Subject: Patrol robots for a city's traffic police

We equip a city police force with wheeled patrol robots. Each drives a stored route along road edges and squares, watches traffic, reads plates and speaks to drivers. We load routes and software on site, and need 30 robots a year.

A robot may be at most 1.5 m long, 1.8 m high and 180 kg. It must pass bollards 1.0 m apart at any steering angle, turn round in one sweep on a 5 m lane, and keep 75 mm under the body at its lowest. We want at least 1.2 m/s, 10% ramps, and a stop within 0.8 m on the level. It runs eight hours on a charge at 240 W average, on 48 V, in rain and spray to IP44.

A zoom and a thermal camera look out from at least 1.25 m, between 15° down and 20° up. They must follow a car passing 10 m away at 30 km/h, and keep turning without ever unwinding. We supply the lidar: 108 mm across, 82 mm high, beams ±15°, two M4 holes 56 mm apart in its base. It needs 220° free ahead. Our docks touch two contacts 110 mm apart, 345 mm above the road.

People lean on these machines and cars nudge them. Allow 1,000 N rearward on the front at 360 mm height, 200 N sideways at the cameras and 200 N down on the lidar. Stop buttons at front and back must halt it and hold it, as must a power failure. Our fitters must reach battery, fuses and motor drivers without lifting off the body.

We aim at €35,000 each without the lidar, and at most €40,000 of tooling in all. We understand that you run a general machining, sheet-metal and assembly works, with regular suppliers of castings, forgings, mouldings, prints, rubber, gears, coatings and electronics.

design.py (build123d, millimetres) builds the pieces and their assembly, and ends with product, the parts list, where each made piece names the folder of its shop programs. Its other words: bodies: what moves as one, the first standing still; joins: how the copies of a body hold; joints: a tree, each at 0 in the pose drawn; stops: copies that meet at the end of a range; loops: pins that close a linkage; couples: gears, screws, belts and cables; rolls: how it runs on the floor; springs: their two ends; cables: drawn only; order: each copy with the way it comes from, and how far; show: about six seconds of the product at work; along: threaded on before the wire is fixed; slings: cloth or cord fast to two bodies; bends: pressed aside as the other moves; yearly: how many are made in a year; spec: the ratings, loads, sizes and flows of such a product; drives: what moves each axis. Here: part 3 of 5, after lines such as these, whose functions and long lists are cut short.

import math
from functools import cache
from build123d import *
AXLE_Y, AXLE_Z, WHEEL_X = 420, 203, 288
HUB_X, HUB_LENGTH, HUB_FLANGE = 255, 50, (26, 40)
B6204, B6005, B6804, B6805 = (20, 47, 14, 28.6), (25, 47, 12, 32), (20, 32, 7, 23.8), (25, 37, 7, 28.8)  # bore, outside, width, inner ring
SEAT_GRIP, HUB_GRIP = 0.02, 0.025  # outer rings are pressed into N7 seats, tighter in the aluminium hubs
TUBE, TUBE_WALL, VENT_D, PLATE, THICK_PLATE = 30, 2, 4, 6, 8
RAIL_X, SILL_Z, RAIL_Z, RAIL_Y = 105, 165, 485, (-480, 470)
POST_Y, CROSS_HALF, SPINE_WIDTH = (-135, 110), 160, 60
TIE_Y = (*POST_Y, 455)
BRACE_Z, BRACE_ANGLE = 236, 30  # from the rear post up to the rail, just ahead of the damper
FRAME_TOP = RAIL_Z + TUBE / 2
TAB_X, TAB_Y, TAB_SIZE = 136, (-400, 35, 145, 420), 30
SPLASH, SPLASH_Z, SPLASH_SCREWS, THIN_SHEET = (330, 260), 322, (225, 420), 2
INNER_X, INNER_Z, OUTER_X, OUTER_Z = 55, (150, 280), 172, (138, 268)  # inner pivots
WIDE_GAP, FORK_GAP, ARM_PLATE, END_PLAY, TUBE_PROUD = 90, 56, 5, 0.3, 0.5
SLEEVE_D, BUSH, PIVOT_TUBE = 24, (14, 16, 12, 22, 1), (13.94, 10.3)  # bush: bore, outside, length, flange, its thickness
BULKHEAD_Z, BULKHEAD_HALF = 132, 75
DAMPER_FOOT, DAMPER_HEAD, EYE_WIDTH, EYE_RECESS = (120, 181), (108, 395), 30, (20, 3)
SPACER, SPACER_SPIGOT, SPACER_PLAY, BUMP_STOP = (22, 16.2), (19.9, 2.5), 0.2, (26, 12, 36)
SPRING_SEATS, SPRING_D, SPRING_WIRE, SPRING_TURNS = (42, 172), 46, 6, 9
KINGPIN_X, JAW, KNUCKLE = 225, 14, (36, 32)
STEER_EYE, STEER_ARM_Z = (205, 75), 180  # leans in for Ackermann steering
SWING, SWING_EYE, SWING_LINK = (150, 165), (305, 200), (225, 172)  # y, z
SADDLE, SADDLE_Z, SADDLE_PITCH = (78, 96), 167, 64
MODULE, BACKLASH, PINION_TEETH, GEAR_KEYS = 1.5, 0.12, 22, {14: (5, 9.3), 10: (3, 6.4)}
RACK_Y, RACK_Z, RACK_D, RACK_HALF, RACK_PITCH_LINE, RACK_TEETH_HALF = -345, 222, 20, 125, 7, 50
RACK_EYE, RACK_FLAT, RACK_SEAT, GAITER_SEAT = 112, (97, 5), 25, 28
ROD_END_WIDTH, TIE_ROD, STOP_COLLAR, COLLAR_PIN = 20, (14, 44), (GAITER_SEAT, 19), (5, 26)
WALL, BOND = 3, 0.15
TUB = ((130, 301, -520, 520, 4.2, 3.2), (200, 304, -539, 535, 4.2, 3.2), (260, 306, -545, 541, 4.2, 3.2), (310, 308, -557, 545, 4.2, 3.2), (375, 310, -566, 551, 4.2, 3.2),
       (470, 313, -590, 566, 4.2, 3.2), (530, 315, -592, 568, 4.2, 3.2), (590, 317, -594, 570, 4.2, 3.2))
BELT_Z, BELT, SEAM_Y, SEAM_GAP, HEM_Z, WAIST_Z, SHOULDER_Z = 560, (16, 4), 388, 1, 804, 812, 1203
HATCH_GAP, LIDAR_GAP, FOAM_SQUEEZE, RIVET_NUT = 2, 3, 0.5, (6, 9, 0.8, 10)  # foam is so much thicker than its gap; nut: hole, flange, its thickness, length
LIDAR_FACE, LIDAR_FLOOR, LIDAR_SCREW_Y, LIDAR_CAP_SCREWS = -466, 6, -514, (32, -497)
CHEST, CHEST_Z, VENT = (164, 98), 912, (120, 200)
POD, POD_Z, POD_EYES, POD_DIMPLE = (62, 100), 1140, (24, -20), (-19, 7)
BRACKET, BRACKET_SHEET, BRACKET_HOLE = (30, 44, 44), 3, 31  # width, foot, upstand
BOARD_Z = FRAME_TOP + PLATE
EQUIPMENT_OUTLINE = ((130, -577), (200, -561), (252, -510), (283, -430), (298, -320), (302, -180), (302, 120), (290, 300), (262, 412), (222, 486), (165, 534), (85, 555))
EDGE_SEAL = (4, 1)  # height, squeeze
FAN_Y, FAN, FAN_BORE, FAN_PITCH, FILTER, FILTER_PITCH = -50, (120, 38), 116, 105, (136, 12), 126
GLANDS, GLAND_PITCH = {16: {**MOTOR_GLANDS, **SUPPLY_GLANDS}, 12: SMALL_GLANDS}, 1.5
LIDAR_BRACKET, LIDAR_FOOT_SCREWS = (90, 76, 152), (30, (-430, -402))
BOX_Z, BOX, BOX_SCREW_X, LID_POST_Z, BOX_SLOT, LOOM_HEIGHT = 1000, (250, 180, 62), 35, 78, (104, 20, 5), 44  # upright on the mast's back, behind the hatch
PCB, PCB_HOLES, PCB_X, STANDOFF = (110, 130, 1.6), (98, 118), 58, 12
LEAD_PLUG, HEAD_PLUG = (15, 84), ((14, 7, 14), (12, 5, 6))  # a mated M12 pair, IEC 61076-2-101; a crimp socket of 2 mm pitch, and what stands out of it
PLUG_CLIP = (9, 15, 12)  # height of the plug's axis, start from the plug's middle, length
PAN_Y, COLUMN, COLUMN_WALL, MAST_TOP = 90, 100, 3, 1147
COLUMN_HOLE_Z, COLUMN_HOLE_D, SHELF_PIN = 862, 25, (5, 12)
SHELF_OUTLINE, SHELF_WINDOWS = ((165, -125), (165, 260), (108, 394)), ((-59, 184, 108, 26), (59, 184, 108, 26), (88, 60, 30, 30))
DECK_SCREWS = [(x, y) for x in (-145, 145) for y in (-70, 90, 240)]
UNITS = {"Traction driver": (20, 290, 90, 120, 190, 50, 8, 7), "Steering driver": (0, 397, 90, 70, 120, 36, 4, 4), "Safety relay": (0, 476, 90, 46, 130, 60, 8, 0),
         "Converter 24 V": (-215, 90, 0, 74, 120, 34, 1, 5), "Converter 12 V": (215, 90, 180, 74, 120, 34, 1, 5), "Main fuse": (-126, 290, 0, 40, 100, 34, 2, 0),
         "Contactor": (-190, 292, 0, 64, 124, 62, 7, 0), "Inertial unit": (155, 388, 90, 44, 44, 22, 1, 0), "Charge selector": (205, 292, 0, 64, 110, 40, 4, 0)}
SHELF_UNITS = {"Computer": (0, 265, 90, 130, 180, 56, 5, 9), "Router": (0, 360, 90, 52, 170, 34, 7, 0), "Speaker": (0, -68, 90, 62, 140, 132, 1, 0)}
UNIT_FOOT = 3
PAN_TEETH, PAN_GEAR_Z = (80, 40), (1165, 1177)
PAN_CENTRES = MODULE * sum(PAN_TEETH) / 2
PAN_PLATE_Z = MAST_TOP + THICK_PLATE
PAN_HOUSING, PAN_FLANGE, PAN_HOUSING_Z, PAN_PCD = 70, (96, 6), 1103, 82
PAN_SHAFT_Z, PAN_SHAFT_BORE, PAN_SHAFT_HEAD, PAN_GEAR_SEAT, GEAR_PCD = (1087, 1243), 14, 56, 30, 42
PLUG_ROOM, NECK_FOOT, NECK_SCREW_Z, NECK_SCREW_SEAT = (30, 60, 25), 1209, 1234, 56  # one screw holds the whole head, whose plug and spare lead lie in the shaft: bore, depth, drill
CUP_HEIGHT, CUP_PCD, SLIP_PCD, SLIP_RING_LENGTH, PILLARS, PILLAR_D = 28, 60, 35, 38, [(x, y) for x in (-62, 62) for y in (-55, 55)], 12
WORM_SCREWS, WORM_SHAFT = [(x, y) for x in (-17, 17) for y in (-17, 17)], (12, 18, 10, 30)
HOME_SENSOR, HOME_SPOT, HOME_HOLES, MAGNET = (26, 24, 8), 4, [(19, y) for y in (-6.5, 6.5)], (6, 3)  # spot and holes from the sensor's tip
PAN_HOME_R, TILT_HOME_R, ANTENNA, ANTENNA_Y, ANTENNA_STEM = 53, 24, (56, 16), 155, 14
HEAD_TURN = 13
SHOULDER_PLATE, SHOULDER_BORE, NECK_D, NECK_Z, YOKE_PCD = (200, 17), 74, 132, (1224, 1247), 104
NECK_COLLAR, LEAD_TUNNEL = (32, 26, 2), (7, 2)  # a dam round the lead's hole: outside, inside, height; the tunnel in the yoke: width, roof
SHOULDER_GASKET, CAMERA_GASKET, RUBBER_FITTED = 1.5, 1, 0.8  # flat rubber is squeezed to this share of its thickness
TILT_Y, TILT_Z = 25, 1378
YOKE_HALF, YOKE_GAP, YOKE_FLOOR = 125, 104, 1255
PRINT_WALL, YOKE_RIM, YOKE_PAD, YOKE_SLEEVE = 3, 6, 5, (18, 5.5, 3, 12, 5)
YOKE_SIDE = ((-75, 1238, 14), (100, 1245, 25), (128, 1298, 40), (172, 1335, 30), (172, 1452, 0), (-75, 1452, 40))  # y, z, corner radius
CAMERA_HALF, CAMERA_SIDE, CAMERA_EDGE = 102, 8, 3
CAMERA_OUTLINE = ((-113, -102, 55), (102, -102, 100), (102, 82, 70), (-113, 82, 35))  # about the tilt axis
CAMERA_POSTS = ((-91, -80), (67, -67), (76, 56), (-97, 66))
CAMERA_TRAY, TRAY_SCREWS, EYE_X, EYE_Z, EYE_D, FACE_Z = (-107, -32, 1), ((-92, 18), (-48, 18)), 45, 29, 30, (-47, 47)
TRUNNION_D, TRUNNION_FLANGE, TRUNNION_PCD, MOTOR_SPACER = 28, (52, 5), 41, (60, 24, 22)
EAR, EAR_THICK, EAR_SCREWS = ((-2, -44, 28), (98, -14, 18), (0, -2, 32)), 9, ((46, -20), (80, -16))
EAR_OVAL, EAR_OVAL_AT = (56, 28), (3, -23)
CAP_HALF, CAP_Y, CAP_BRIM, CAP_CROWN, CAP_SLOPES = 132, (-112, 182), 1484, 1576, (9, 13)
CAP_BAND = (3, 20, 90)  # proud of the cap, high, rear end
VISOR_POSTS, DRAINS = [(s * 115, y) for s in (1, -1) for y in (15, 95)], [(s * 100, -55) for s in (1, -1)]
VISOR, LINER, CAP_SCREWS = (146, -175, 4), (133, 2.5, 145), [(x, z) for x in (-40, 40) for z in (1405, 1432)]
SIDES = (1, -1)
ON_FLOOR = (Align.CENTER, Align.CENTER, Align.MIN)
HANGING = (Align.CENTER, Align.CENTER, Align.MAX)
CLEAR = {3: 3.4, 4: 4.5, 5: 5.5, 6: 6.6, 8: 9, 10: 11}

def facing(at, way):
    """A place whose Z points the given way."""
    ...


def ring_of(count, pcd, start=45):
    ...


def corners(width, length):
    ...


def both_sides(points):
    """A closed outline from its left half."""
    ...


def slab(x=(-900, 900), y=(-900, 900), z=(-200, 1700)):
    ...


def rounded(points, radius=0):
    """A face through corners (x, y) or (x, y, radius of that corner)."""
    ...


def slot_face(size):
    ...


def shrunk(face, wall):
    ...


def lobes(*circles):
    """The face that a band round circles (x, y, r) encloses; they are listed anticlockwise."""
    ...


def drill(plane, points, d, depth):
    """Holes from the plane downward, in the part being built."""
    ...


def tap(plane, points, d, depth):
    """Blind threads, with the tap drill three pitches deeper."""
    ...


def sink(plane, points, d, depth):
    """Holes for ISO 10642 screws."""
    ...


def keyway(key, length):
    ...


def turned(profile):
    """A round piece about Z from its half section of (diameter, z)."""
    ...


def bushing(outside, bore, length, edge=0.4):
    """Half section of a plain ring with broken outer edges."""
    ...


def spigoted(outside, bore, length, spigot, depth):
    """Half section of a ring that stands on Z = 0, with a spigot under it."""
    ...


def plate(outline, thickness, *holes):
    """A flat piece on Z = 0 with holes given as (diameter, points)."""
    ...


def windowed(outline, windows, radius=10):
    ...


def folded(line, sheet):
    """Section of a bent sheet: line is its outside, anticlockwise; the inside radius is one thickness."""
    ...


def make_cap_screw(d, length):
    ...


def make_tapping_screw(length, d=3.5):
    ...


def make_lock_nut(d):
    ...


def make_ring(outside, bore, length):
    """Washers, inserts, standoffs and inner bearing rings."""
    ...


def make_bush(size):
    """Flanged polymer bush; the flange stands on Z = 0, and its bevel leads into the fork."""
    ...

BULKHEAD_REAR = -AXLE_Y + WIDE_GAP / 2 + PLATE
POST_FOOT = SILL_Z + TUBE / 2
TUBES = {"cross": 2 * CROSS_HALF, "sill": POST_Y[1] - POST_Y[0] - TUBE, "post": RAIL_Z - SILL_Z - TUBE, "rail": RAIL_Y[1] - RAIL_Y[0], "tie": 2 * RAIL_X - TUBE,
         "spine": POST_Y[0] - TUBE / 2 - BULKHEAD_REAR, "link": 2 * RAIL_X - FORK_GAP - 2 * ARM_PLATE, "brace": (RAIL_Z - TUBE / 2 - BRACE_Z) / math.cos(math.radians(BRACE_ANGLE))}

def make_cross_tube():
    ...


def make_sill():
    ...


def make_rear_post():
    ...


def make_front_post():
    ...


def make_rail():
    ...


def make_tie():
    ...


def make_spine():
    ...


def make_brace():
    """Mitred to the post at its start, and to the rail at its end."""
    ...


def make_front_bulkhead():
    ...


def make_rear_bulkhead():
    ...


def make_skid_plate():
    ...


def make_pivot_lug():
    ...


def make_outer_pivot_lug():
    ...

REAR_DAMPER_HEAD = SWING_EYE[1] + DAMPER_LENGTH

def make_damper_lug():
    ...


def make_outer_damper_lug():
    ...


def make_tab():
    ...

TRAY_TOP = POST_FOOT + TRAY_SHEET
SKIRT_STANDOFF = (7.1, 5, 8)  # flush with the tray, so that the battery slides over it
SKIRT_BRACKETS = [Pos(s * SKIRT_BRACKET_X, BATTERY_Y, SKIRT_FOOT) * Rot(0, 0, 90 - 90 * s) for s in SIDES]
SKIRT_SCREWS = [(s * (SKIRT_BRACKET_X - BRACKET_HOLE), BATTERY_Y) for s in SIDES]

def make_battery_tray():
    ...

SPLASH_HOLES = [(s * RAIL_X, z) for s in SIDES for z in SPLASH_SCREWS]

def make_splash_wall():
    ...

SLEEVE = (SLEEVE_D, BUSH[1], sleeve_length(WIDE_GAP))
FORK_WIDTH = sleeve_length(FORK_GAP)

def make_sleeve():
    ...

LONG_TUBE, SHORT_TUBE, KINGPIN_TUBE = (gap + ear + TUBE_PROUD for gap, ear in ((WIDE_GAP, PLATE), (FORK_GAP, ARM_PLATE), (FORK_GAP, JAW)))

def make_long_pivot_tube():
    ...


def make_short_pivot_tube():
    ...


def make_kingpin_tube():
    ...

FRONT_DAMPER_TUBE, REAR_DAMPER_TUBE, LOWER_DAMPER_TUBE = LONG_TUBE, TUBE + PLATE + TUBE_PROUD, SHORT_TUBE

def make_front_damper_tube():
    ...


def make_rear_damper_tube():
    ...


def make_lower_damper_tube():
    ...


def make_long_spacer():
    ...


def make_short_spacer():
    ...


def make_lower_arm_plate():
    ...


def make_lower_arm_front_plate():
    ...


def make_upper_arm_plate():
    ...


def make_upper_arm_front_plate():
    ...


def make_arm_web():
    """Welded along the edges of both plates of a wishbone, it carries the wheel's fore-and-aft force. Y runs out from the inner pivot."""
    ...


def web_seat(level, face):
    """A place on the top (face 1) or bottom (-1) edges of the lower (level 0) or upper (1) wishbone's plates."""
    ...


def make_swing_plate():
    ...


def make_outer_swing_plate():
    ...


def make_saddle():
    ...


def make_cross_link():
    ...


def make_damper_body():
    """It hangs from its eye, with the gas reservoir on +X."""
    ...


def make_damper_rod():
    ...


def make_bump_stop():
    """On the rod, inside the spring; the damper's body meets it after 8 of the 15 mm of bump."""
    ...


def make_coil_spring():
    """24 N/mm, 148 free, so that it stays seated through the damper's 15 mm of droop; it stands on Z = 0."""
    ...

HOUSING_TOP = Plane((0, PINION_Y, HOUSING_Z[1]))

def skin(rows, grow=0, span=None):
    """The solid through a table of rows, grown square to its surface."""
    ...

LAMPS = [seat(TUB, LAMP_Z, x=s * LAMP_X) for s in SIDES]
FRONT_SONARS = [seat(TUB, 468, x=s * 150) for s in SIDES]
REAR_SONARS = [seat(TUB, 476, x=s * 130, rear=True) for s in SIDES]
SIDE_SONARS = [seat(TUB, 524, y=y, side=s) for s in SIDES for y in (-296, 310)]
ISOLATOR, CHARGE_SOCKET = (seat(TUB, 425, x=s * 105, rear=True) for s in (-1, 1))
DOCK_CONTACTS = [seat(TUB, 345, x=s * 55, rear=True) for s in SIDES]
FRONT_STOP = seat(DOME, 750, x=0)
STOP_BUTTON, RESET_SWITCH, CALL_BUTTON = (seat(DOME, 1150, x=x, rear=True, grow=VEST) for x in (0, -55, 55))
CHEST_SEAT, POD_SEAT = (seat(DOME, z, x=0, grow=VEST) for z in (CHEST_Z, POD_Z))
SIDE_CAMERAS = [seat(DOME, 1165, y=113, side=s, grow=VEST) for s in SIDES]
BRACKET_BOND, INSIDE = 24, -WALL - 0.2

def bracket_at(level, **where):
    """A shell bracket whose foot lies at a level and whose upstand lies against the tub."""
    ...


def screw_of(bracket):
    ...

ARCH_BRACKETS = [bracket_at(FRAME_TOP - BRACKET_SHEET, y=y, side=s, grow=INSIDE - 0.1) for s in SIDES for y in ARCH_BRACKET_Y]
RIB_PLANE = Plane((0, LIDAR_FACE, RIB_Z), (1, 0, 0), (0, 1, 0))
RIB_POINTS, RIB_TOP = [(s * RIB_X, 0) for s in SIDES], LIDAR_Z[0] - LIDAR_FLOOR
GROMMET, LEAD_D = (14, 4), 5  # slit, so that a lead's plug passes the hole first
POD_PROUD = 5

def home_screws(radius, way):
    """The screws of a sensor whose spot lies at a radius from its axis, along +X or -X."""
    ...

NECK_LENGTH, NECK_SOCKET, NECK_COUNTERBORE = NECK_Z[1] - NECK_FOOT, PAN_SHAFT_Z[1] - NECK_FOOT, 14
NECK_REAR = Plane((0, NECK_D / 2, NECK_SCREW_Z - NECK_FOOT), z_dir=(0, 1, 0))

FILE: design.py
NECK_OUTSIDE = [(69, 0), (70, 0.5), (70, NECK_Z[0] - NECK_FOOT), (NECK_D - 2, NECK_Z[0] - NECK_FOOT), (NECK_D, NECK_Z[0] - NECK_FOOT + 1), (NECK_D, NECK_LENGTH - 0.5), (NECK_D - 1, NECK_LENGTH)]
NECK_TOP = NECK_LENGTH + NECK_COLLAR[2]
NECK_DAM = [(NECK_COLLAR[0], NECK_LENGTH), (NECK_COLLAR[0], NECK_TOP), (NECK_COLLAR[1], NECK_TOP), (NECK_COLLAR[1], NECK_LENGTH)]
NECK_INSIDE = [(GROMMET[0], NECK_LENGTH), (GROMMET[0], NECK_SOCKET), (PAN_SHAFT_HEAD, NECK_SOCKET), (PAN_SHAFT_HEAD, 0.5), (PAN_SHAFT_HEAD + 1, 0)]


def make_neck():
    with BuildPart() as neck:
        add(turned(NECK_OUTSIDE + NECK_DAM + NECK_INSIDE))
        drill(NECK_REAR, [(0, 0)], CLEAR[8], NECK_D / 2)
        drill(NECK_REAR, [(0, 0)], NECK_COUNTERBORE, NECK_D / 2 - NECK_SCREW_SEAT)
        tap(Plane.XY.offset(NECK_LENGTH), ring_of(4, YOKE_PCD), 5, 12)
    return neck.part


def cheek(side, x):
    """A plane across the tilt axis, Z outward; on the left, its X is the head's Y."""
    return Plane((side * x, TILT_Y, TILT_Z), (0, side, 0), (side, 0, 0))


def handed(points, side):
    return [(side * p[0], *p[1:]) for p in points]


(YOKE_FRONT, YOKE_TOP, YOKE_CORNER), YOKE_BACK = YOKE_SIDE[5], YOKE_SIDE[4][0]
YOKE_LINING = YOKE_BACK - YOKE_PAD
YOKE_REAR = Plane((0, YOKE_BACK, 0), (-1, 0, 0), (0, 1, 0))
CAP_TONGUES = [(x - 12, x + 12) for x, _ in CAP_SCREWS[::2]]


def yoke_body(wall):
    """Its rear runs on above the top edge, which stays sharp there."""
    side = rounded([*YOKE_SIDE[:4], (YOKE_BACK, 1500, 0), (0, 1500, 0), (0, YOKE_TOP, 0), YOKE_SIDE[5]])
    with BuildPart() as body:
        extrude(Plane.YZ * shrunk(side, wall), YOKE_HALF - wall, both=True)
        fillet([e for e in body.edges().filter_by(Plane.YZ) if e.bounding_box().min.Z < YOKE_TOP - wall - 1 or e.center().Y < -10], 8 - wall)
        extrude(rounded(both_sides([(YOKE_HALF + 1 - wall, -100, 0), (YOKE_HALF + 1 - wall, YOKE_BACK + 1 - wall, 50 - wall)])), 1500, mode=Mode.INTERSECT)
    return body.part

def make_yoke():
    with BuildPart() as yoke:
        add(yoke_body(0) & slab(z=(0, YOKE_TOP)))
        with BuildPart(mode=Mode.SUBTRACT):  # room for the camera box, above the chin
            extrude(Plane.YZ * rounded([(-90, 1270, 0), (-68, 1270, 0), (-62, YOKE_FLOOR, 0), (96, YOKE_FLOOR, 20), (122, 1304, 0), (YOKE_LINING, 1340, 0), (YOKE_LINING, 1500, 0), (-90, 1500, 0)]), YOKE_GAP, both=True)
            extrude(rounded(both_sides([(YOKE_GAP, -100, 0), (YOKE_GAP, YOKE_LINING, 30)])), 1500, mode=Mode.INTERSECT)
        extrude(Plane.XZ * rounded(both_sides([(78, 1230), (72, NECK_Z[1])])), 200, both=True, mode=Mode.SUBTRACT)  # notch for the neck
        add(slab((-72, 72), (-90, -68), (1230, 1259)), mode=Mode.SUBTRACT)
        with BuildPart(mode=Mode.SUBTRACT):  # hollow behind the rim, all but the bosses and pads
            add(yoke_body(PRINT_WALL))
            front, top = YOKE_FRONT + YOKE_RIM, YOKE_TOP - YOKE_RIM
            extrude(Plane.YZ * rounded([(front, 1200, 0), (200, 1200, 0), (200, top, 0), (front, top, YOKE_CORNER - YOKE_RIM)]), 200, both=True, mode=Mode.INTERSECT)
            add(slab((-80, 80), (-90, 112), (1230, NECK_Z[1] + PRINT_WALL)), mode=Mode.SUBTRACT)
            add(slab((-80, 80), (-90, -65), (1230, 1280)), mode=Mode.SUBTRACT)
            drill(Plane.XY.offset(YOKE_FLOOR), [(0, 0)], NECK_D, 20)
            drill(Plane.XY.offset(YOKE_TOP), VISOR_POSTS, 16, 13)
            for span in CAP_TONGUES:
                add(slab(span, (YOKE_LINING, 200), (1394, 1500)), mode=Mode.SUBTRACT)
            for side in SIDES:
                drill(cheek(side, YOKE_HALF), [(0, 0)], 59, YOKE_HALF - YOKE_GAP)
                drill(cheek(side, YOKE_HALF), handed(EAR_SCREWS, side), 10, 15)
        for side in SIDES:
            outer = cheek(side, YOKE_HALF)
            drill(outer, [(0, 0)], TRUNNION_D + 0.3, 25)
            drill(outer, [(0, 0)], TRUNNION_FLANGE[0] + 1, 1 + TRUNNION_FLANGE[1])
            drill(outer.offset(-1 - TRUNNION_FLANGE[1]), ring_of(3, TRUNNION_PCD, 90), 5, 11)
            drill(outer, handed(EAR_SCREWS, side), 2.7, 12)
        # The head's lead is laid in first: from the neck under the floor, up the right cheek, out by a window under the ear, and in again through the trunnion
        add(slab((-YOKE_HALF, -YOKE_GAP), (TILT_Y - 4, TILT_Y + 4), (TILT_Z + EAR[0][1], TILT_Z)), mode=Mode.SUBTRACT)
        drill(cheek(-1, YOKE_HALF), [(0, EAR[0][1])], GROMMET[0] + 2, PRINT_WALL)
        drill(cheek(-1, YOKE_GAP).reverse(), [(-TILT_HOME_R, 0)], *MAGNET)
        # The floor roofs the neck's hole and the lead's tunnel, whose mouth drains beside the neck
        half, roof, mouth = LEAD_TUNNEL[0] / 2, LEAD_TUNNEL[1], -(NECK_D + GROMMET[0]) / 2
        add(slab((1 - NECK_D / 2, half + PRINT_WALL), (-half - PRINT_WALL, half + PRINT_WALL), (YOKE_FLOOR, YOKE_FLOOR + roof)))
        add(slab((mouth, half), (-half, half), (NECK_Z[1], YOKE_FLOOR)), mode=Mode.SUBTRACT)
        drill(Plane.XY.offset(YOKE_FLOOR), [(mouth, 0)], GROMMET[0] + 1, 20)
        drill(Plane.XY.offset(NECK_Z[1]).reverse(), [(0, 0)], NECK_COLLAR[0] + 1, NECK_COLLAR[2] + 1)
        drill(Plane.XY.offset(YOKE_FLOOR), ring_of(4, YOKE_PCD), YOKE_SLEEVE[0] + 0.4, YOKE_SLEEVE[2])
        drill(Plane.XY.offset(YOKE_FLOOR), ring_of(4, YOKE_PCD), YOKE_SLEEVE[3] + 0.3, 10)
        drill(YOKE_REAR, CAP_SCREWS, CLEAR[4], YOKE_PAD + 1)
        drill(Plane.XY.offset(YOKE_TOP), VISOR_POSTS, 5, 10)
        drill(Plane.XY.offset(NECK_Z[1]), DRAINS, 5, 20)
    return yoke.part


def make_yoke_sleeve():
    """Its screw clamps it to the neck, metal on metal, so that the nylon under its flange doesn't creep."""
    with BuildPart() as sleeve:
        add(turned(spigoted(*YOKE_SLEEVE)))
        sink(Plane.XY.offset(YOKE_SLEEVE[2]), [(0, 0)], 5, YOKE_SLEEVE[2])
    return sleeve.part


TRUNNION_X = 90.5
TRUNNION_LENGTH, TRUNNION_SEAT = YOKE_HALF - 1 - TRUNNION_X, CAMERA_HALF - TRUNNION_X
TRUNNION_OUTSIDE = [(B6804[0] - 1, 0), (B6804[0] - 0.01, 0.5), (B6804[0] - 0.01, TRUNNION_SEAT), (23, TRUNNION_SEAT), (23, TRUNNION_SEAT + 1.5), (TRUNNION_D, TRUNNION_SEAT + 1.5),
                    (TRUNNION_D, TRUNNION_LENGTH - TRUNNION_FLANGE[1]), (TRUNNION_FLANGE[0], TRUNNION_LENGTH - TRUNNION_FLANGE[1]), (TRUNNION_FLANGE[0], TRUNNION_LENGTH)]
TRUNNION_SLOT = (6, 21)  # width, depth from the flange


def trunnion(bore):
    add(turned([*TRUNNION_OUTSIDE, (bore, TRUNNION_LENGTH), (bore, 0)]))
    sink(Plane.XY.offset(TRUNNION_LENGTH), ring_of(3, TRUNNION_PCD, 90), 4, TRUNNION_FLANGE[1])


def make_trunnion():
    """The left one holds the gearmotor's keyed shaft."""
    with BuildPart() as pivot:
        trunnion(WORM_SHAFT[2])
        keyway(GEAR_KEYS[WORM_SHAFT[2]], TRUNNION_LENGTH)
    return pivot.part


def make_cable_trunnion():
    """The right one: the lead's plug passes its bore, and the lead then drops into its open slot."""
    width, depth = TRUNNION_SLOT
    with BuildPart() as pivot:
        trunnion(GROMMET[0])
        add(slab((-width / 2, width / 2), (-TRUNNION_FLANGE[0], 0), (TRUNNION_LENGTH - depth, TRUNNION_LENGTH)), mode=Mode.SUBTRACT)
    return pivot.part


@cache
def make_grommet():
    """Its membrane, at Z = 0, closes on the cable."""
    d, length = GROMMET
    return turned([*bushing(d + 0.4, LEAD_D, length)[:-1], (d - 3, length), (LEAD_D, 1)])


@cache
def make_lead_plug():
    """A mated pair, about its middle."""
    d, length = LEAD_PLUG
    half = [(0, length / 2), (d - 7, length / 2), (d - 2, length / 2 - 12), (d - 2, 12), (d, 12)]
    return turned([*half, *((d, -z) for d, z in reversed(half))])


@cache
def make_plug_clip():
    """It snaps round the moulded body of a lead's plug, and leaves the coupling nut free; its pad is on -Y."""
    (high, start, length), body = PLUG_CLIP, LEAD_PLUG[0] - 2
    with BuildPart() as clip:
        with BuildSketch(Plane.XY.offset(start)):
            Circle(body / 2 + 1.2)
            with Locations((0, -high)):
                Rectangle(17, 2, align=(Align.CENTER, Align.MIN))
            Circle(body / 2, mode=Mode.SUBTRACT)
            Rectangle(body - 1, body, align=(Align.CENTER, Align.MIN), mode=Mode.SUBTRACT)
        extrude(amount=length)
    return clip.part


@cache
def make_head_plug():
    """A mated pair, with the socket under Z = 0. The plug is on the head's lead: 13 across its corners, it passes the bores of neck and trunnion."""
    with BuildPart() as mated:
        Box(*HEAD_PLUG[0], align=HANGING)
        Box(*HEAD_PLUG[1], align=ON_FLOOR)
    return mated.part


def make_motor_spacer():
    with BuildPart() as spacer:
        add(turned(bushing(*MOTOR_SPACER)))
        drill(Plane.XY.offset(MOTOR_SPACER[2]), WORM_SCREWS, CLEAR[4], MOTOR_SPACER[2])
    return spacer.part


CAMERA_INSIDE = CAMERA_HALF - CAMERA_SIDE
CAMERA_SHOULDER_D, SHELL_HALF = B6804[1] - 3, CAMERA_INSIDE - RUBBER_FITTED * CAMERA_GASKET


def camera_side(side):
    """Drawn outer face up."""
    with BuildPart() as wall:
        extrude(rounded(handed(CAMERA_OUTLINE, side)), CAMERA_SIDE)
        fillet(wall.edges().group_by(Axis.Z)[-1], CAMERA_EDGE)
        top = Plane.XY.offset(CAMERA_SIDE)
        drill(top, [(0, 0)], B6804[1] - SEAT_GRIP, B6804[2])
        drill(top, [(0, 0)], CAMERA_SHOULDER_D, CAMERA_SIDE)
        sink(top, camera_side_screws(side), 4, CAMERA_SIDE)
    return wall.part


def camera_side_screws(side):
    return handed([*CAMERA_POSTS, *TRAY_SCREWS, *(WORM_SCREWS if side > 0 else home_screws(TILT_HOME_R, 1))], side)


def make_left_camera_side():
    return camera_side(1)


def make_right_camera_side():
    return camera_side(-1)


CAMERA_FRONT, FACE_THICK = CAMERA_OUTLINE[0][0], 2
EYES = [(s * EYE_X, EYE_Z) for s in SIDES]


def camera_section(wall):
    with BuildSketch(mode=Mode.PRIVATE) as section:
        add(rounded(CAMERA_OUTLINE))
        add(rounded([(y - math.copysign(wall, y), z - math.copysign(wall, z), r - wall) for y, z, r in CAMERA_OUTLINE]), mode=Mode.SUBTRACT)
        with Locations(*CAMERA_POSTS):
            Circle(9)
        add(rounded(CAMERA_OUTLINE), mode=Mode.INTERSECT)
    return section.sketch


def make_camera_gasket():
    return plate(camera_section(2 * FACE_THICK), CAMERA_GASKET, (CLEAR[4], CAMERA_POSTS))


def make_camera_shell():
    """About the tilt axis, which is its X."""
    with BuildPart() as shell:
        extrude(Plane.YZ * camera_section(PRINT_WALL), SHELL_HALF, both=True)
        add(slab((-SHELL_HALF, SHELL_HALF), (CAMERA_FRONT + 1, CAMERA_FRONT + 2 * FACE_THICK), (FACE_Z[0] - 3, FACE_Z[1] + 3)))  # backs the face's recess
        add(slab(y=(CAMERA_FRONT - 1, CAMERA_FRONT + FACE_THICK), z=FACE_Z), mode=Mode.SUBTRACT)
        drill(Plane.XZ.offset(-CAMERA_FRONT), EYES, EYE_D, 8)
        for side in SIDES:
            drill(Plane((side * SHELL_HALF, 0, 0), (0, side, 0), (side, 0, 0)), handed(CAMERA_POSTS, side), 5, 11)
    return shell.part


def make_face():
    return plate(rounded(both_sides([(SHELL_HALF - 0.3, FACE_Z[0] + 0.3), (SHELL_HALF - 0.3, FACE_Z[1] - 0.3)])), FACE_THICK, (EYE_D - 2, EYES))


@cache
def make_eye_window():
    return turned(bushing(EYE_D - 0.1, 0, FACE_THICK, 0.2))


CAMERA_SCREWS = [(s * EYE_X + u, y) for s in SIDES for u, y in ((-12, -90), (12, -60))]
CAMERA_TRAY_HIGH, JUNCTION, JUNCTION_SCREWS = 28, (18, (-104, -54), 50), [(0, -94), (0, -64)]  # junction: half width, front and rear, height


def make_camera_tray():
    front, rear, z = CAMERA_TRAY
    top = z + CAMERA_TRAY_HIGH
    with BuildPart() as tray:
        extrude(Plane.XZ.offset(-rear) * folded([(-CAMERA_INSIDE, top), (-CAMERA_INSIDE, z), (CAMERA_INSIDE, z), (CAMERA_INSIDE, top)], BRACKET_SHEET), rear - front)
        drill(Plane.XY.offset(z + BRACKET_SHEET), CAMERA_SCREWS + JUNCTION_SCREWS, CLEAR[3], BRACKET_SHEET)
        drill(Plane.YZ.offset(CAMERA_INSIDE), TRAY_SCREWS, 5.4, 2 * CAMERA_INSIDE)
    return tray.part


@cache
def make_camera(length):
    """A block camera standing on Z = 0, its lens at the origin's side of -Y."""
    high = EYE_Z - CAMERA_TRAY[2] - BRACKET_SHEET
    with BuildPart() as camera:
        add(slab((-24, 24), (-104, length - 104), (0, 2 * high)))
        with Locations(Plane((0, -104, high), z_dir=(0, -1, 0))):
            Cylinder(EYE_D / 2 - 1.5, 4, align=ON_FLOOR)
        drill(Plane((0, -108, high), z_dir=(0, -1, 0)), [(0, 0)], 18, 1.5)
        drill(Plane.XY.offset(7), [(x - EYE_X, y) for x, y in CAMERA_SCREWS[:2]], 3, 7)
    return camera.part


def make_head_junction():
    half, span, high = JUNCTION
    with BuildPart() as junction:
        add(slab((-half, half), span, (0, high)))
        drill(Plane.XY.offset(7), JUNCTION_SCREWS, 3, 7)
    return junction.part


EAR_RECESS = 2


def ear_outline(side, inset):
    return lobes(*[(side * y, z, r - inset) for y, z, r in EAR][::side])


def ear(side):
    with BuildPart() as cover:
        extrude(ear_outline(side, 0), EAR_THICK)
        fillet(cover.edges().group_by(Axis.Z)[-1], 5)
        extrude(Plane.XY.offset(EAR_THICK) * ear_outline(side, 9), -EAR_RECESS, mode=Mode.SUBTRACT)
        drill(Plane.XY.offset(EAR_THICK), handed(EAR_SCREWS, side), 7.5, EAR_THICK - 3)
        drill(Plane.XY.offset(EAR_THICK), handed(EAR_SCREWS, side), 4, EAR_THICK)
    return cover.part


def make_left_ear():
    return ear(1)


def make_right_ear():
    return ear(-1)


def make_ear_lens():
    return plate(ear_outline(1, 9.3), EAR_RECESS)


def make_ear_oval():
    return plate(Rot(0, 0, 90) * slot_face(EAR_OVAL), EAR_RECESS)


BRIM, CROWN = (Plane((0, 0, z), (1, 0, 0), (0, math.sin(math.radians(a)), math.cos(math.radians(a)))) for z, a in zip((CAP_BRIM, CAP_CROWN), CAP_SLOPES))


def cap_outline(grow=0):
    half = CAP_HALF + grow
    return rounded(both_sides([(half, CAP_Y[0] - grow, half - 0.5), (half, CAP_Y[1] + grow, 60 + grow)]))


def cap_body(wall):
    with BuildPart() as body:
        extrude(Plane.XY.offset(1400) * cap_outline(-wall), 250)
        split(bisect_by=CROWN.offset(-wall), keep=Keep.BOTTOM)
        fillet(body.faces().sort_by(Axis.Z)[-1].edges(), 18 - wall)
    return body.part


def make_cap():
    with BuildPart() as cap:
        add(cap_body(0))
        add(cap_body(WALL), mode=Mode.SUBTRACT)
        split(bisect_by=BRIM, keep=Keep.TOP)
        for span in CAP_TONGUES:  # inside the yoke's back
            add(slab(span, (YOKE_LINING - 12, YOKE_LINING), (1397, 1475)))
            add(slab(span, (YOKE_LINING - 12, CAP_Y[1] - 1), (1461, 1475)))
        drill(YOKE_REAR.offset(-YOKE_PAD), CAP_SCREWS, 5, 10)
    return cap.part


def cap_hoop(outside, inside, high, rear):
    """A strip that stands on the brim and follows the cap's front."""
    with BuildPart(mode=Mode.PRIVATE) as hoop:
        extrude(Plane.XY.offset(1400) * cap_outline(outside), 200)
        extrude(Plane.XY.offset(1400) * cap_outline(inside), 200, mode=Mode.SUBTRACT)
        split(bisect_by=BRIM, keep=Keep.TOP)
        split(bisect_by=BRIM.offset(high), keep=Keep.BOTTOM)
        add(slab(y=(rear, 300)), mode=Mode.SUBTRACT)
    return hoop.part


def make_visor():
    """The visor runs on under the cap, where it vaults over the camera box and stands on the yoke's cheeks."""
    half, tip, thick = VISOR
    radius, wall, rear = LINER
    with BuildPart() as visor:
        with Locations(Plane((0, TILT_Y, TILT_Z), z_dir=(1, 0, 0))):
            Cylinder(radius + wall, 2 * (YOKE_GAP + wall))
        split(bisect_by=BRIM, keep=Keep.TOP)
        with BuildSketch(BRIM):
            Ellipse(half, -tip)
            with Locations((0, 180)):
                Rectangle(400, 200, mode=Mode.SUBTRACT)
            add(rounded(both_sides([(CAP_HALF - 1, 0, 0), (CAP_HALF - 1, rear, 25)])))
        extrude(amount=-thick)
        with BuildPart():
            with Locations(Plane.XY.offset(YOKE_TOP)), Locations(*VISOR_POSTS):
                Cylinder(7, 50, align=ON_FLOOR)
            for x, _ in VISOR_POSTS[::2]:  # a valance closes the gap over each cheek
                add(slab((x - PRINT_WALL / 2, x + PRINT_WALL / 2), (YOKE_FRONT + YOKE_CORNER, rear - 8), (YOKE_TOP + 0.5, YOKE_TOP + 50)))
            split(bisect_by=BRIM.offset(-1), keep=Keep.BOTTOM)
        add(cap_hoop(-WALL - 0.5, -WALL - 3, 6, -55))  # lip that locates the cap
        drill(Plane.XY.offset(1500), VISOR_POSTS, 8.5, 1500 - YOKE_TOP - thick)
        drill(Plane.XY.offset(1500), VISOR_POSTS, CLEAR[4], 1500 - YOKE_TOP)
        with Locations(Plane((0, TILT_Y, TILT_Z), z_dir=(1, 0, 0))):
            Cylinder(radius, 2 * YOKE_GAP, mode=Mode.SUBTRACT)
    return visor.part


def make_cap_band():
    return cap_hoop(CAP_BAND[0], BOND, *CAP_BAND[1:])


# ======== Equipment plate, mast and electrical units

# Nose and tail stand on the plate; the side panels hang under it and under the battery tray
SHELL_BRACKETS = {"Nose": [*(bracket_at(BOARD_Z, y=-418, side=s, grow=INSIDE - 0.1) for s in SIDES), bracket_at(BOARD_Z, x=0, grow=INSIDE)],
                  "Tail": [*(bracket_at(BOARD_Z, y=418, side=s, grow=INSIDE - 0.15) for s in SIDES), bracket_at(BOARD_Z, x=0, rear=True, grow=INSIDE)],
                  "Left side": [*ARCH_BRACKETS[:2], SKIRT_BRACKETS[0]], "Right side": [*ARCH_BRACKETS[2:], SKIRT_BRACKETS[1]]}
BRACKET_SCREWS = [screw_of(at) for at in SHELL_BRACKETS["Nose"] + SHELL_BRACKETS["Tail"] + ARCH_BRACKETS]
TABS = [(s * TAB_X, y) for y in TAB_Y for s in SIDES]
MAST_BOLTS, PLATE_BOLTS = TABS[2:6], TABS[:2] + TABS[6:]
SHELF_Z = WAIST_Z - WALL


def unit_place(name):
    x, y, turn = {**UNITS, **SHELF_UNITS}[name][:3]
    return Pos(x, y, BOARD_Z if name in UNITS else SHELF_Z) * Rot(0, 0, turn)


def unit_holes(name):
    width, length = {**UNITS, **SHELF_UNITS}[name][3:5]
    return corners(width - 16, length + 14) if width > 60 else [(0, s * (length / 2 + 7)) for s in SIDES]


def unit_plugs(name):
    """The tops of a unit's plugs, in a row along its +X side, or along its middle if it has no fins."""
    width, length, high, count, fins = {**UNITS, **SHELF_UNITS}[name][3:]
    return [(width / 2 - 12 if fins else 0, (k - (count - 1) / 2) * (length - 8) / count, high + 8) for k in range(count)]


def unit_screws(units):
    return [tuple((unit_place(name) * Pos(p)).position)[:2] for name in units for p in unit_holes(name)]


def make_unit(name):
    width, length, high, _, fins = {**UNITS, **SHELF_UNITS}[name][3:]
    with BuildPart() as unit:
        with BuildSketch():
            RectangleRounded(width, length, 4)
        extrude(amount=high)
        Box(width, length + 28, UNIT_FOOT, align=ON_FLOOR)
        drill(Plane.XY.offset(UNIT_FOOT), unit_holes(name), CLEAR[4], UNIT_FOOT)
        with Locations(*unit_plugs(name)):
            Box(16, 14, 8, align=HANGING)
        if fins:
            with Locations((-12, 0, high)), GridLocations((width - 28) / fins, 0, fins, 1):
                Box(5, length, 10, align=HANGING, mode=Mode.SUBTRACT)
        if name == "Speaker":
            with Locations(Plane((-width / 2, 0, CHEST_Z - SHELF_Z - 30), z_dir=(1, 0, 0))):
                Cone(52, 18, 22, align=ON_FLOOR, mode=Mode.SUBTRACT)
    return unit.part


LIDAR_FOOT_HOLES = [(s * LIDAR_FOOT_SCREWS[0], y) for s in SIDES for y in LIDAR_FOOT_SCREWS[1]]
FAN_SCREWS, FILTER_SCREWS = ([(x, y + FAN_Y) for x, y in corners(pitch, pitch)] for pitch in (FAN_PITCH, FILTER_PITCH))
EQUIPMENT_THREADS = {4: unit_screws(UNITS) + FAN_SCREWS + FILTER_SCREWS, 5: BRACKET_SCREWS, 6: LIDAR_FOOT_HOLES}


def make_equipment_plate():
    return plate(rounded(both_sides(EQUIPMENT_OUTLINE), 30), PLATE, (CLEAR[8], TABS), (FAN_BORE, [(0, FAN_Y)]), *((d, named.values()) for d, named in GLANDS.items()), *EQUIPMENT_THREADS.items())


def make_edge_seal():
    """As it lies between the plate's edge and the shells; the side panels' brackets press it aside."""
    high, squeeze = EDGE_SEAL
    with BuildPart() as seal:
        add(skin(TUB, squeeze - WALL, (FRAME_TOP - 20, FRAME_TOP + 22)) & slab(z=(FRAME_TOP, FRAME_TOP + high)))
        extrude(rounded(both_sides(EQUIPMENT_OUTLINE), 30), BOARD_Z, mode=Mode.SUBTRACT)
        with Locations(*ARCH_BRACKETS):
            Box(2 * BRACKET_SHEET + 2, BRACKET[0] + 1, 30, mode=Mode.SUBTRACT)
    return seal.part


def make_air_filter():
    """The fan's inlet: it hangs under the plate, over the battery and behind the splash wall."""
    size, high = FILTER
    with BuildPart() as housing:
        with BuildSketch():
            RectangleRounded(size, size, 5)
        extrude(amount=high)
        Box(FAN_BORE, FAN_BORE, high - 2, align=ON_FLOOR, mode=Mode.SUBTRACT)
        with Locations((0, 0, high)), GridLocations(FAN_BORE / 2, 9, 2, 12):
            Box(FAN_BORE / 2 - 4, 6.5, 2, align=HANGING, mode=Mode.SUBTRACT)
        drill(Plane.XY.offset(high), corners(FILTER_PITCH, FILTER_PITCH), CLEAR[4], high)
    return housing.part


def make_lidar_bracket():
    width, foot, high = LIDAR_BRACKET
    with BuildPart() as bracket:
        extrude(Plane.YZ * folded([(LIDAR_FACE, BOARD_Z + high), (LIDAR_FACE, BOARD_Z), (LIDAR_FACE + foot, BOARD_Z)], PLATE), width / 2, both=True)
        drill(Plane.XY.offset(BOARD_Z + PLATE), LIDAR_FOOT_HOLES, CLEAR[6], PLATE)
        drill(RIB_PLANE.offset(PLATE), RIB_POINTS, 5, PLATE)
    return bracket.part


PCB_PLACES = [(-s * PCB_X, 0) for s in SIDES]
STANDOFFS = [(x + u, y + v) for x, y in PCB_PLACES for u, v in corners(*PCB_HOLES)]
BOX_SCREWS, LID_POSTS = [(s * BOX_SCREW_X, 0) for s in SIDES], [(0, s * LID_POST_Z) for s in SIDES]
BOX_WALL, LID_POST = BOX[2] - THIN_SHEET, BOX[2] - 2 * THIN_SHEET
BOX_SLOTS = [Plane((x, -BOX[1] / 2, LOOM_HEIGHT), (1, 0, 0), (0, 1, 0)) for x, _ in PCB_PLACES]


def make_control_box():
    """Back, top and bottom of the box; the lid closes its front and both ends. The leads leave by two slots in the bottom, which is -Y."""
    half, depth = BOX[0] / 2, BOX[1] / 2
    with BuildPart() as box:
        extrude(Plane.YZ * folded([(-depth, BOX_WALL), (-depth, 0), (depth, 0), (depth, BOX_WALL)], THIN_SHEET), half, both=True)
        extrude(Plane.XZ * rounded(both_sides([(half, -1, 0), (half, BOX_WALL, 3)])), BOX[1], both=True, mode=Mode.INTERSECT)
        drill(Plane.XY.offset(THIN_SHEET), BOX_SCREWS + LID_POSTS, CLEAR[4], THIN_SHEET)
        drill(Plane.XY.offset(THIN_SHEET), STANDOFFS, 4.2, THIN_SHEET)
        with BuildSketch(*BOX_SLOTS):
            RectangleRounded(*BOX_SLOT)
        extrude(amount=THIN_SHEET, mode=Mode.SUBTRACT)
    return box.part


def make_box_lid():
    half, rim = BOX[0] / 2 + THIN_SHEET + 0.3, 2 * THIN_SHEET
    with BuildPart() as lid:
        extrude(Plane.XZ * folded([(half, rim), (half, BOX[2]), (-half, BOX[2]), (-half, rim)], THIN_SHEET), BOX[1] / 2, both=True)
        drill(Plane.XY.offset(BOX[2]), LID_POSTS, CLEAR[4], THIN_SHEET)
    return lid.part


@cache
def make_slot_grommet():
    length, width, radius = BOX_SLOT
    with BuildPart() as grommet:
        for grow, z, high in ((1.5, -1, 1), (0, 0, THIN_SHEET), (1.5, THIN_SHEET, 1)):
            with BuildSketch(Plane.XY.offset(z)):
                RectangleRounded(length + 2 * grow, width + 2 * grow, radius + grow)
                RectangleRounded(length - 3, width - 3, radius - 1.5, mode=Mode.SUBTRACT)
            extrude(amount=high)
    return grommet.part


@cache
def make_lid_post():
    with BuildPart() as post:
        with BuildSketch():
            RegularPolygon(3.5, 6, major_radius=False)
        extrude(amount=LID_POST)
        Cylinder(2, 8, align=HANGING)
        drill(Plane.XY.offset(LID_POST), [(0, 0)], 4, 10)
    return post.part


@cache
def make_board():
    """Bare chassis or distribution board."""
    return plate(rounded(both_sides([(PCB[0] / 2, -PCB[1] / 2), (PCB[0] / 2, PCB[1] / 2)])), PCB[2], (3.2, corners(*PCB_HOLES)))


COLUMN_FOOT = BOARD_Z + THICK_PLATE
COLUMN_BACK = Plane((0, COLUMN / 2, -COLUMN_FOOT), (-1, 0, 0), (0, 1, 0))
COLUMN_NUTS = [(u, BOX_Z + v) for u, v in BOX_SCREWS + LID_POSTS]
SHELF_PIN_Z = SHELF_Z - PLATE - SHELF_PIN[0] / 2  # the shelf rests on two pins while it is welded


def make_mast_column():
    with BuildPart() as column:
        with BuildSketch():
            RectangleRounded(COLUMN, COLUMN, 5)
            RectangleRounded(COLUMN - 2 * COLUMN_WALL, COLUMN - 2 * COLUMN_WALL, 5 - COLUMN_WALL, mode=Mode.SUBTRACT)
        extrude(amount=MAST_TOP - COLUMN_FOOT)
        drill(COLUMN_BACK, [(0, COLUMN_HOLE_Z)], COLUMN_HOLE_D, COLUMN_WALL)
        drill(COLUMN_BACK, COLUMN_NUTS, RIVET_NUT[0], COLUMN_WALL)
        drill(Plane.YZ.offset(COLUMN / 2), [(0, SHELF_PIN_Z - COLUMN_FOOT)], SHELF_PIN[0], COLUMN)
    return column.part


@cache
def make_mast_grommet():
    d, wall = COLUMN_HOLE_D, COLUMN_WALL
    return turned([(d - 5, 2), (d + 4, 2), (d + 6, 0), (d, 0), (d, -wall), (d + 2, -wall), (d - 1, -wall - 2), (d - 5, -wall - 2)])


def make_mast_foot():
    return plate(rounded(both_sides([(TAB_X + 16, PAN_Y - 72), (TAB_X + 16, PAN_Y + 72)]), 12), THICK_PLATE, (CLEAR[8], MAST_BOLTS), (60, [(0, PAN_Y)]))


SHELF_THREADS = {4: unit_screws(SHELF_UNITS), 5: DECK_SCREWS}


def make_mast_shelf():
    outline = windowed(windowed(rounded(both_sides(SHELF_OUTLINE), 20), SHELF_WINDOWS), [(0, PAN_Y, COLUMN + 0.3, COLUMN + 0.3)], 5)
    return plate(outline, PLATE, *SHELF_THREADS.items())


PAN_MOTOR_SCREWS = [(x, y + PAN_CENTRES) for x, y in WORM_SCREWS]


def make_pan_plate():
    """About the pan axis."""
    with BuildPart() as top:
        add(plate(rounded(both_sides([(76, -68), (76, 70), (34, 120), (30, ANTENNA_Y + 30)]), 10), THICK_PLATE, (PAN_HOUSING + 0.2, [(0, 0)]), (14, [(0, PAN_CENTRES)]), (12.5, [(0, ANTENNA_Y)]),
                  (CLEAR[5], PILLARS), (5, ring_of(4, PAN_PCD))))
        sink(Plane.XY.offset(THICK_PLATE), PAN_MOTOR_SCREWS, 4, THICK_PLATE)
        sink(Plane.XY.reverse(), home_screws(PAN_HOME_R, -1), 4, THICK_PLATE)
    return top.part


def make_fan():
    size, high = FAN
    with BuildPart() as fan:
        with BuildSketch():
            RectangleRounded(size, size, 4)
            Circle(FAN_BORE / 2, mode=Mode.SUBTRACT)
        extrude(amount=high)
        Cylinder(25, high, align=ON_FLOOR)
        for z in (0, high - 2):  # a guard on each face
            with Locations((0, 0, z)):
                with PolarLocations(0, 2, angular_range=180):
                    Box(size - 2, 3, 2, align=ON_FLOOR)
                for d in (63, 76, 89, 102):
                    add(make_ring(d + 2, d - 2, 2))
        with Locations((0, 0, high / 2)), PolarLocations(38, 7):
            Box(35, 26, 1.5, rotation=(45, 0, 0))
        drill(Plane.XY.offset(high), corners(FAN_PITCH, FAN_PITCH), CLEAR[4], high)
    return fan.part


# ======== Places

UP, DOWN, FORE, AFT, LEFT, RIGHT = (0, 0, 1), (0, 0, -1), (0, -1, 0), (0, 1, 0), (1, 0, 0), (-1, 0, 0)
FLIP = Rot(180, 0, 0)


def lift(z):
    return Pos(0, 0, z)


def outboard(side, x, y):
    return Plane((side * x, y, AXLE_Z), (0, side, 0), (side, 0, 0)).location


def lying(at, way):
    """A tube from a point along a way, its vent down."""
    return Plane(at, DOWN, way).location


def both_ends(places, half):
    return [at * turn * lift(half) for at in places for turn in (Rot(), FLIP)]


def on_plane(places, points, z=0):
    return [at * Pos(x, y, z) for at in places for x, y in points]


def astride(gap, thick, way, y=0, z=0):
    """The outer (way 1) or inner (-1) ear of a fork under each rail."""
    return [ALONG * Pos(y, z, s * (RAIL_X + way * (gap + thick) / 2) - thick / 2) for s in SIDES]


GROUND = [Location()]
HUBS = [outboard(s, HUB_X, y) for y in (-AXLE_Y, AXLE_Y) for s in SIDES]
WHEELS = [at * lift(WHEEL_X - HUB_X) for at in HUBS]
FRONT_CORNERS = [Pos(0, -AXLE_Y, 0) * Rot(0, 0, 90 - 90 * s) for s in SIDES]
ACROSS, ALONG = Plane.XZ.location, Plane.YZ.location
FORK_PLATES = (FORK_GAP / 2, -FORK_GAP / 2 - ARM_PLATE)
FRONT_PLATES, REAR_PLATES = ([at * ACROSS * lift(y) for at, y in zip(FRONT_CORNERS, FORK_PLATES[::way])] for way in SIDES)
ARM_WEBS = [at * web_seat(level, face) for level, face in ((0, -1), (1, 1)) for at in FRONT_CORNERS]
BRACES = [Pos(s * RAIL_X, POST_Y[1] + TUBE / 2, BRACE_Z) * Rot(-BRACE_ANGLE, 0, 90) for s in SIDES]
LONG_PIVOTS = [*(facing((s * INNER_X, -AXLE_Y, z), FORE) for z in INNER_Z for s in SIDES), *(facing((s * RAIL_X, *SWING), (s, 0, 0)) for s in SIDES)]
OUTER_PIVOTS = [facing((s * OUTER_X, -AXLE_Y, z), FORE) for z in OUTER_Z for s in SIDES]
KINGPINS = [Pos(s * KINGPIN_X, -AXLE_Y, AXLE_Z) for s in SIDES]
DAMPER_HEADS = [*(facing((s * DAMPER_HEAD[0], -AXLE_Y, DAMPER_HEAD[1]), FORE) for s in SIDES), *(facing((s * RAIL_X, SWING_EYE[0], REAR_DAMPER_HEAD), (s, 0, 0)) for s in SIDES)]
DAMPER_FEET = [*(facing((s * DAMPER_FOOT[0], -AXLE_Y, DAMPER_FOOT[1]), FORE) for s in SIDES), *(facing((s * RAIL_X, *SWING_EYE), (s, 0, 0)) for s in SIDES)]
DAMPER_WAYS = [(head.position - foot.position).normalized() for head, foot in zip(DAMPER_HEADS, DAMPER_FEET)]
DAMPERS = [Plane(head.position, Vector(eye).cross(way), way).location for head, way, eye in zip(DAMPER_HEADS, DAMPER_WAYS, (AFT, FORE, LEFT, LEFT))]
RACK = Pos(0, RACK_Y, RACK_Z)
RACK_ENDS = [RACK * Plane((0, 0, 0), AFT if s < 0 else FORE, (s, 0, 0)).location for s in SIDES]
COLLARS = [RACK * Plane((s * (RACK_FLAT[0] - STOP_COLLAR[1]), 0, 0), UP, (s, 0, 0)).location for s in SIDES]
STEERING_OUTPUT = Plane(HOUSING_TOP.origin, FORE, DOWN).location
INNER_BALLS = [Vector(s * RACK_EYE, RACK_Y, RACK_Z - RACK_FLAT[1] - ROD_END_WIDTH / 2) for s in SIDES]
OUTER_BALLS = [Vector(s * STEER_EYE[0], STEER_EYE[1] - AXLE_Y, STEER_ARM_Z + THICK_PLATE + ROD_END_WIDTH / 2) for s in SIDES]
ROD_ENDS = [Plane(a, b - a, (b - a).cross(Vector(AFT))).location for pair in zip(INNER_BALLS, OUTER_BALLS) for a, b in (pair, pair[::-1])]
TIE_RODS = [facing((a + b) / 2, b - a) for a, b in zip(INNER_BALLS, OUTER_BALLS)]
MAST_BACK = Pos(0, PAN_Y, COLUMN_FOOT) * COLUMN_BACK.location
CONTROL_BOX = MAST_BACK * Pos(0, BOX_Z, RIVET_NUT[2])
PAN = Pos(0, PAN_Y, 0)
HEAD = PAN * Rot(0, 0, HEAD_TURN)

CAMERA = HEAD * Pos(0, TILT_Y, TILT_Z)
CHEEKS = [HEAD * cheek(s, 0).location for s in SIDES]
PAN_MOTOR = PAN * Pos(0, PAN_CENTRES, MAST_TOP)
PAN_OUTPUT = PAN_MOTOR * Rot(0, 0, -90 + 180 / PAN_TEETH[1] + (90 - HEAD_TURN) * PAN_TEETH[0] / PAN_TEETH[1])
TILT_MOTOR = CHEEKS[0] * lift(CAMERA_INSIDE - MOTOR_SPACER[2])
CUP = PAN * lift(PAN_HOUSING_Z - CUP_HEIGHT)
POD_FITTINGS = [POD_SEAT.location * Pos(0, v, POD_PROUD) for v in POD_EYES]
PANEL_UNITS = [at.location for at in (ISOLATOR, CHARGE_SOCKET, *DOCK_CONTACTS, FRONT_STOP, STOP_BUTTON, RESET_SWITCH, CALL_BUTTON)]
PANEL_SAG, END_SAG, BACK_SAG, LAMP_SAG, ISOLATOR_SAG = 0.15, 0.45, 0.75, 0.8, 1.45  # a curved wall meets a nut at its rim
SONARS = [at.location for at in FRONT_SONARS + REAR_SONARS + SIDE_SONARS]
TORSO_FITTINGS = [POD_FITTINGS[0] * lift(-POD_PROUD), *(at.location for at in SIDE_CAMERAS), POD_FITTINGS[1] * lift(-POD_PROUD)]
PANEL_NUTS = [at * FLIP * lift(WALL + sag) for places, sag in ((PANEL_UNITS[1:2], END_SAG), (PANEL_UNITS[2:6], PANEL_SAG), (PANEL_UNITS[6:], BACK_SAG), (TORSO_FITTINGS, PANEL_SAG)) for at in places]
BARREL_NUTS = [at.location * FLIP * lift(WALL + sag) for seats, sag in ((LAMPS, LAMP_SAG), ([ISOLATOR], ISOLATOR_SAG)) for at in seats]
ALL_BRACKETS = [at for places in SHELL_BRACKETS.values() for at in places]
HOME_SENSORS = [PAN * Pos(HOME_SPOT - PAN_HOME_R, 0, PAN_PLATE_Z) * Rot(0, 0, 180), CHEEKS[1] * Pos(HOME_SPOT - TILT_HOME_R, 0, CAMERA_INSIDE) * Rot(0, 180, 0)]
# Plugs in the leads: of each side panel's sonars and strobes, of the front stop button, of the torso's stop button and reset switch, and of the lidar; and at both ends of the head's lead
LEAD_Z, SIDE_LEAD_X, SIDE_PLUG_Y = BOARD_Z + PLUG_CLIP[0], (284, 266), 105
FRONT_PLUG, TORSO_PLUG, LIDAR_PLUG = (246, -240, LEAD_Z), (116, 265, SHELF_Z + PLUG_CLIP[0]), (0, LIDAR_FACE - PLUG_CLIP[0], 620)
LEAD_PLUGS = [*(Plane(at, RIGHT, AFT).location for at in (*((s * x, SIDE_PLUG_Y, LEAD_Z) for s in SIDES for x in SIDE_LEAD_X), FRONT_PLUG, *both_sides([TORSO_PLUG]))), Plane(LIDAR_PLUG, UP, LEFT).location]
HEAD_PLUG_Z = PAN_SHAFT_Z[1] - 9
HEAD_PLUGS = [HEAD * lift(HEAD_PLUG_Z), CAMERA * facing((-46, 0, 0), RIGHT)]
EYE_WINDOWS = on_plane([CAMERA * ACROSS], EYES, -CAMERA_FRONT - 2 * FACE_THICK)


def cheek_places(points, x):
    return [at * Pos(*p[:2], x) for at, s in zip(CHEEKS, SIDES) for p in handed(points, s)]


def copies(piece, places):
    return [at * piece for at in places]


if __name__ == "__main__":
    assembly = Compound(children=[
        *copies(make_cross_tube(), [lying((-CROSS_HALF, y, SILL_Z), LEFT) for y in POST_Y]),  # Cross tube
        *copies(make_sill(), [lying((s * RAIL_X, POST_Y[0] + TUBE / 2, SILL_Z), AFT) for s in SIDES]),  # Sill
        *copies(make_front_post(), [Pos(s * RAIL_X, POST_Y[0], POST_FOOT) for s in SIDES]),  # Front post
        *copies(make_rear_post(), [Pos(s * RAIL_X, POST_Y[1], POST_FOOT) for s in SIDES]),  # Rear post
        *copies(make_rail(), [lying((s * RAIL_X, RAIL_Y[0], RAIL_Z), AFT) for s in SIDES]),  # Rail
        *copies(make_tie(), [lying((TUBE / 2 - RAIL_X, y, RAIL_Z), LEFT) for y in TIE_Y]),  # Tie
        *copies(make_brace(), BRACES),  # Brace
        lying((0, BULKHEAD_REAR, SILL_Z), AFT) * make_spine(),  # Spine-1
        ACROSS * lift(AXLE_Y + WIDE_GAP / 2) * make_front_bulkhead(),  # Front bulkhead-1
        ACROSS * lift(-BULKHEAD_REAR) * make_rear_bulkhead(),  # Rear bulkhead-1
        Pos(0, -AXLE_Y, BULKHEAD_Z) * make_skid_plate(),  # Skid plate-1
        *copies(make_pivot_lug(), astride(WIDE_GAP, PLATE, -1, *SWING)),  # Pivot lug
        *copies(make_outer_pivot_lug(), astride(WIDE_GAP, PLATE, 1, *SWING)),  # Outer pivot lug
        *copies(make_damper_lug(), astride(TUBE, PLATE, -1, SWING_EYE[0], REAR_DAMPER_HEAD)),  # Damper lug
        *copies(make_outer_damper_lug(), astride(TUBE, PLATE, 1, SWING_EYE[0], REAR_DAMPER_HEAD)),  # Outer damper lug
        *copies(make_tab(), [Pos(x, y, FRAME_TOP - PLATE) * Rot(0, 0, 180 * (x < 0)) for x, y in TABS]),  # Tab
        Location() * make_battery_tray(),  # Battery tray-1
        *copies(make_ring(*SKIRT_STANDOFF), [at * FLIP for at in on_plane(GROUND, SKIRT_SCREWS, TRAY_TOP)]),  # Skirt standoff
        ACROSS * lift(TUBE / 2 - POST_Y[0]) * make_splash_wall(),  # Splash wall-1
        *copies(make_tapping_screw(9.5), on_plane([ACROSS], SPLASH_HOLES, TUBE / 2 - POST_Y[0] + THIN_SHEET)),  # Splash screw
        *copies(make_sleeve(), [at * lift(-SLEEVE[2] / 2) for at in LONG_PIVOTS]),  # Sleeve
        *copies(make_lower_arm_plate(), REAR_PLATES),  # Lower arm plate
        *copies(make_lower_arm_front_plate(), FRONT_PLATES),  # Lower arm front plate
        *copies(make_upper_arm_plate(), REAR_PLATES),  # Upper arm plate
        *copies(make_upper_arm_front_plate(), FRONT_PLATES),  # Upper arm front plate
        *copies(make_arm_web(), ARM_WEBS),  # Arm web
        *copies(make_swing_plate(), astride(FORK_GAP, ARM_PLATE, -1)),  # Swing plate
        *copies(make_outer_swing_plate(), astride(FORK_GAP, ARM_PLATE, 1)),  # Outer swing plate
        *copies(make_saddle(), [Pos(s * RAIL_X, AXLE_Y, SADDLE_Z) for s in SIDES]),  # Saddle
        lying((-TUBES["link"] / 2, *SWING_LINK), LEFT) * make_cross_link(),  # Cross link-1
        *copies(make_bush(BUSH), both_ends(LONG_PIVOTS, SLEEVE[2] / 2) + both_ends(OUTER_PIVOTS + KINGPINS, FORK_WIDTH / 2)),  # Pivot bush
        *copies(make_long_pivot_tube(), [at * lift(-WIDE_GAP / 2) for at in LONG_PIVOTS]),  # Long pivot tube
        *copies(make_short_pivot_tube(), [at * lift(-FORK_GAP / 2) for at in OUTER_PIVOTS]),  # Short pivot tube
        *copies(make_kingpin_tube(), [at * lift(-FORK_GAP / 2) for at in KINGPINS]),  # Kingpin tube
        *copies(make_cap_screw(10, 120), [at * lift(LONG_TUBE - WIDE_GAP / 2) for at in LONG_PIVOTS]),  # Inner pivot bolt
        *copies(make_cap_screw(10, 80), [at * lift(SHORT_TUBE - FORK_GAP / 2) for at in OUTER_PIVOTS]),  # Outer pivot bolt
        *copies(make_cap_screw(10, 100), [at * lift(KINGPIN_TUBE - FORK_GAP / 2) for at in KINGPINS]),  # Kingpin bolt
        *copies(make_lock_nut(10), [at * FLIP * lift(z) for places, z in ((LONG_PIVOTS, WIDE_GAP / 2 + PLATE), (OUTER_PIVOTS, FORK_GAP / 2 + ARM_PLATE), (KINGPINS, FORK_GAP / 2 + JAW)) for at in places]),  # Pivot nut
        *copies(make_damper_body(), DAMPERS),  # Damper body
        *copies(make_damper_rod(), DAMPERS),  # Damper rod
        *copies(make_coil_spring(), [at * lift(-SPRING_SEATS[1]) for at in DAMPERS]),  # Coil spring
        *copies(make_bump_stop(), [at * lift(-SPRING_SEATS[1]) for at in DAMPERS]),  # Bump stop
        *copies(make_long_spacer(), both_ends(DAMPER_HEADS[:2], EYE_WIDTH / 2 - SPACER_PLAY)),  # Long spacer
        *copies(make_short_spacer(), both_ends(DAMPER_FEET, EYE_WIDTH / 2 - SPACER_PLAY)),  # Short spacer
        *copies(make_front_damper_tube(), [at * lift(-WIDE_GAP / 2) for at in DAMPER_HEADS[:2]]),  # Front damper tube
        *copies(make_rear_damper_tube(), [at * lift(-TUBE / 2) for at in DAMPER_HEADS[2:]]),  # Rear damper tube
        *copies(make_lower_damper_tube(), [at * lift(-FORK_GAP / 2) for at in DAMPER_FEET]),  # Lower damper tube
        *copies(make_cap_screw(8, 120), [at * lift(FRONT_DAMPER_TUBE - WIDE_GAP / 2) for at in DAMPER_HEADS[:2]]),  # Front damper bolt
        *copies(make_cap_screw(8, 55), [at * lift(REAR_DAMPER_TUBE - TUBE / 2) for at in DAMPER_HEADS[2:]]),  # Rear damper bolt
        *copies(make_cap_screw(8, 80), [at * lift(LOWER_DAMPER_TUBE - FORK_GAP / 2) for at in DAMPER_FEET]),  # Lower damper bolt
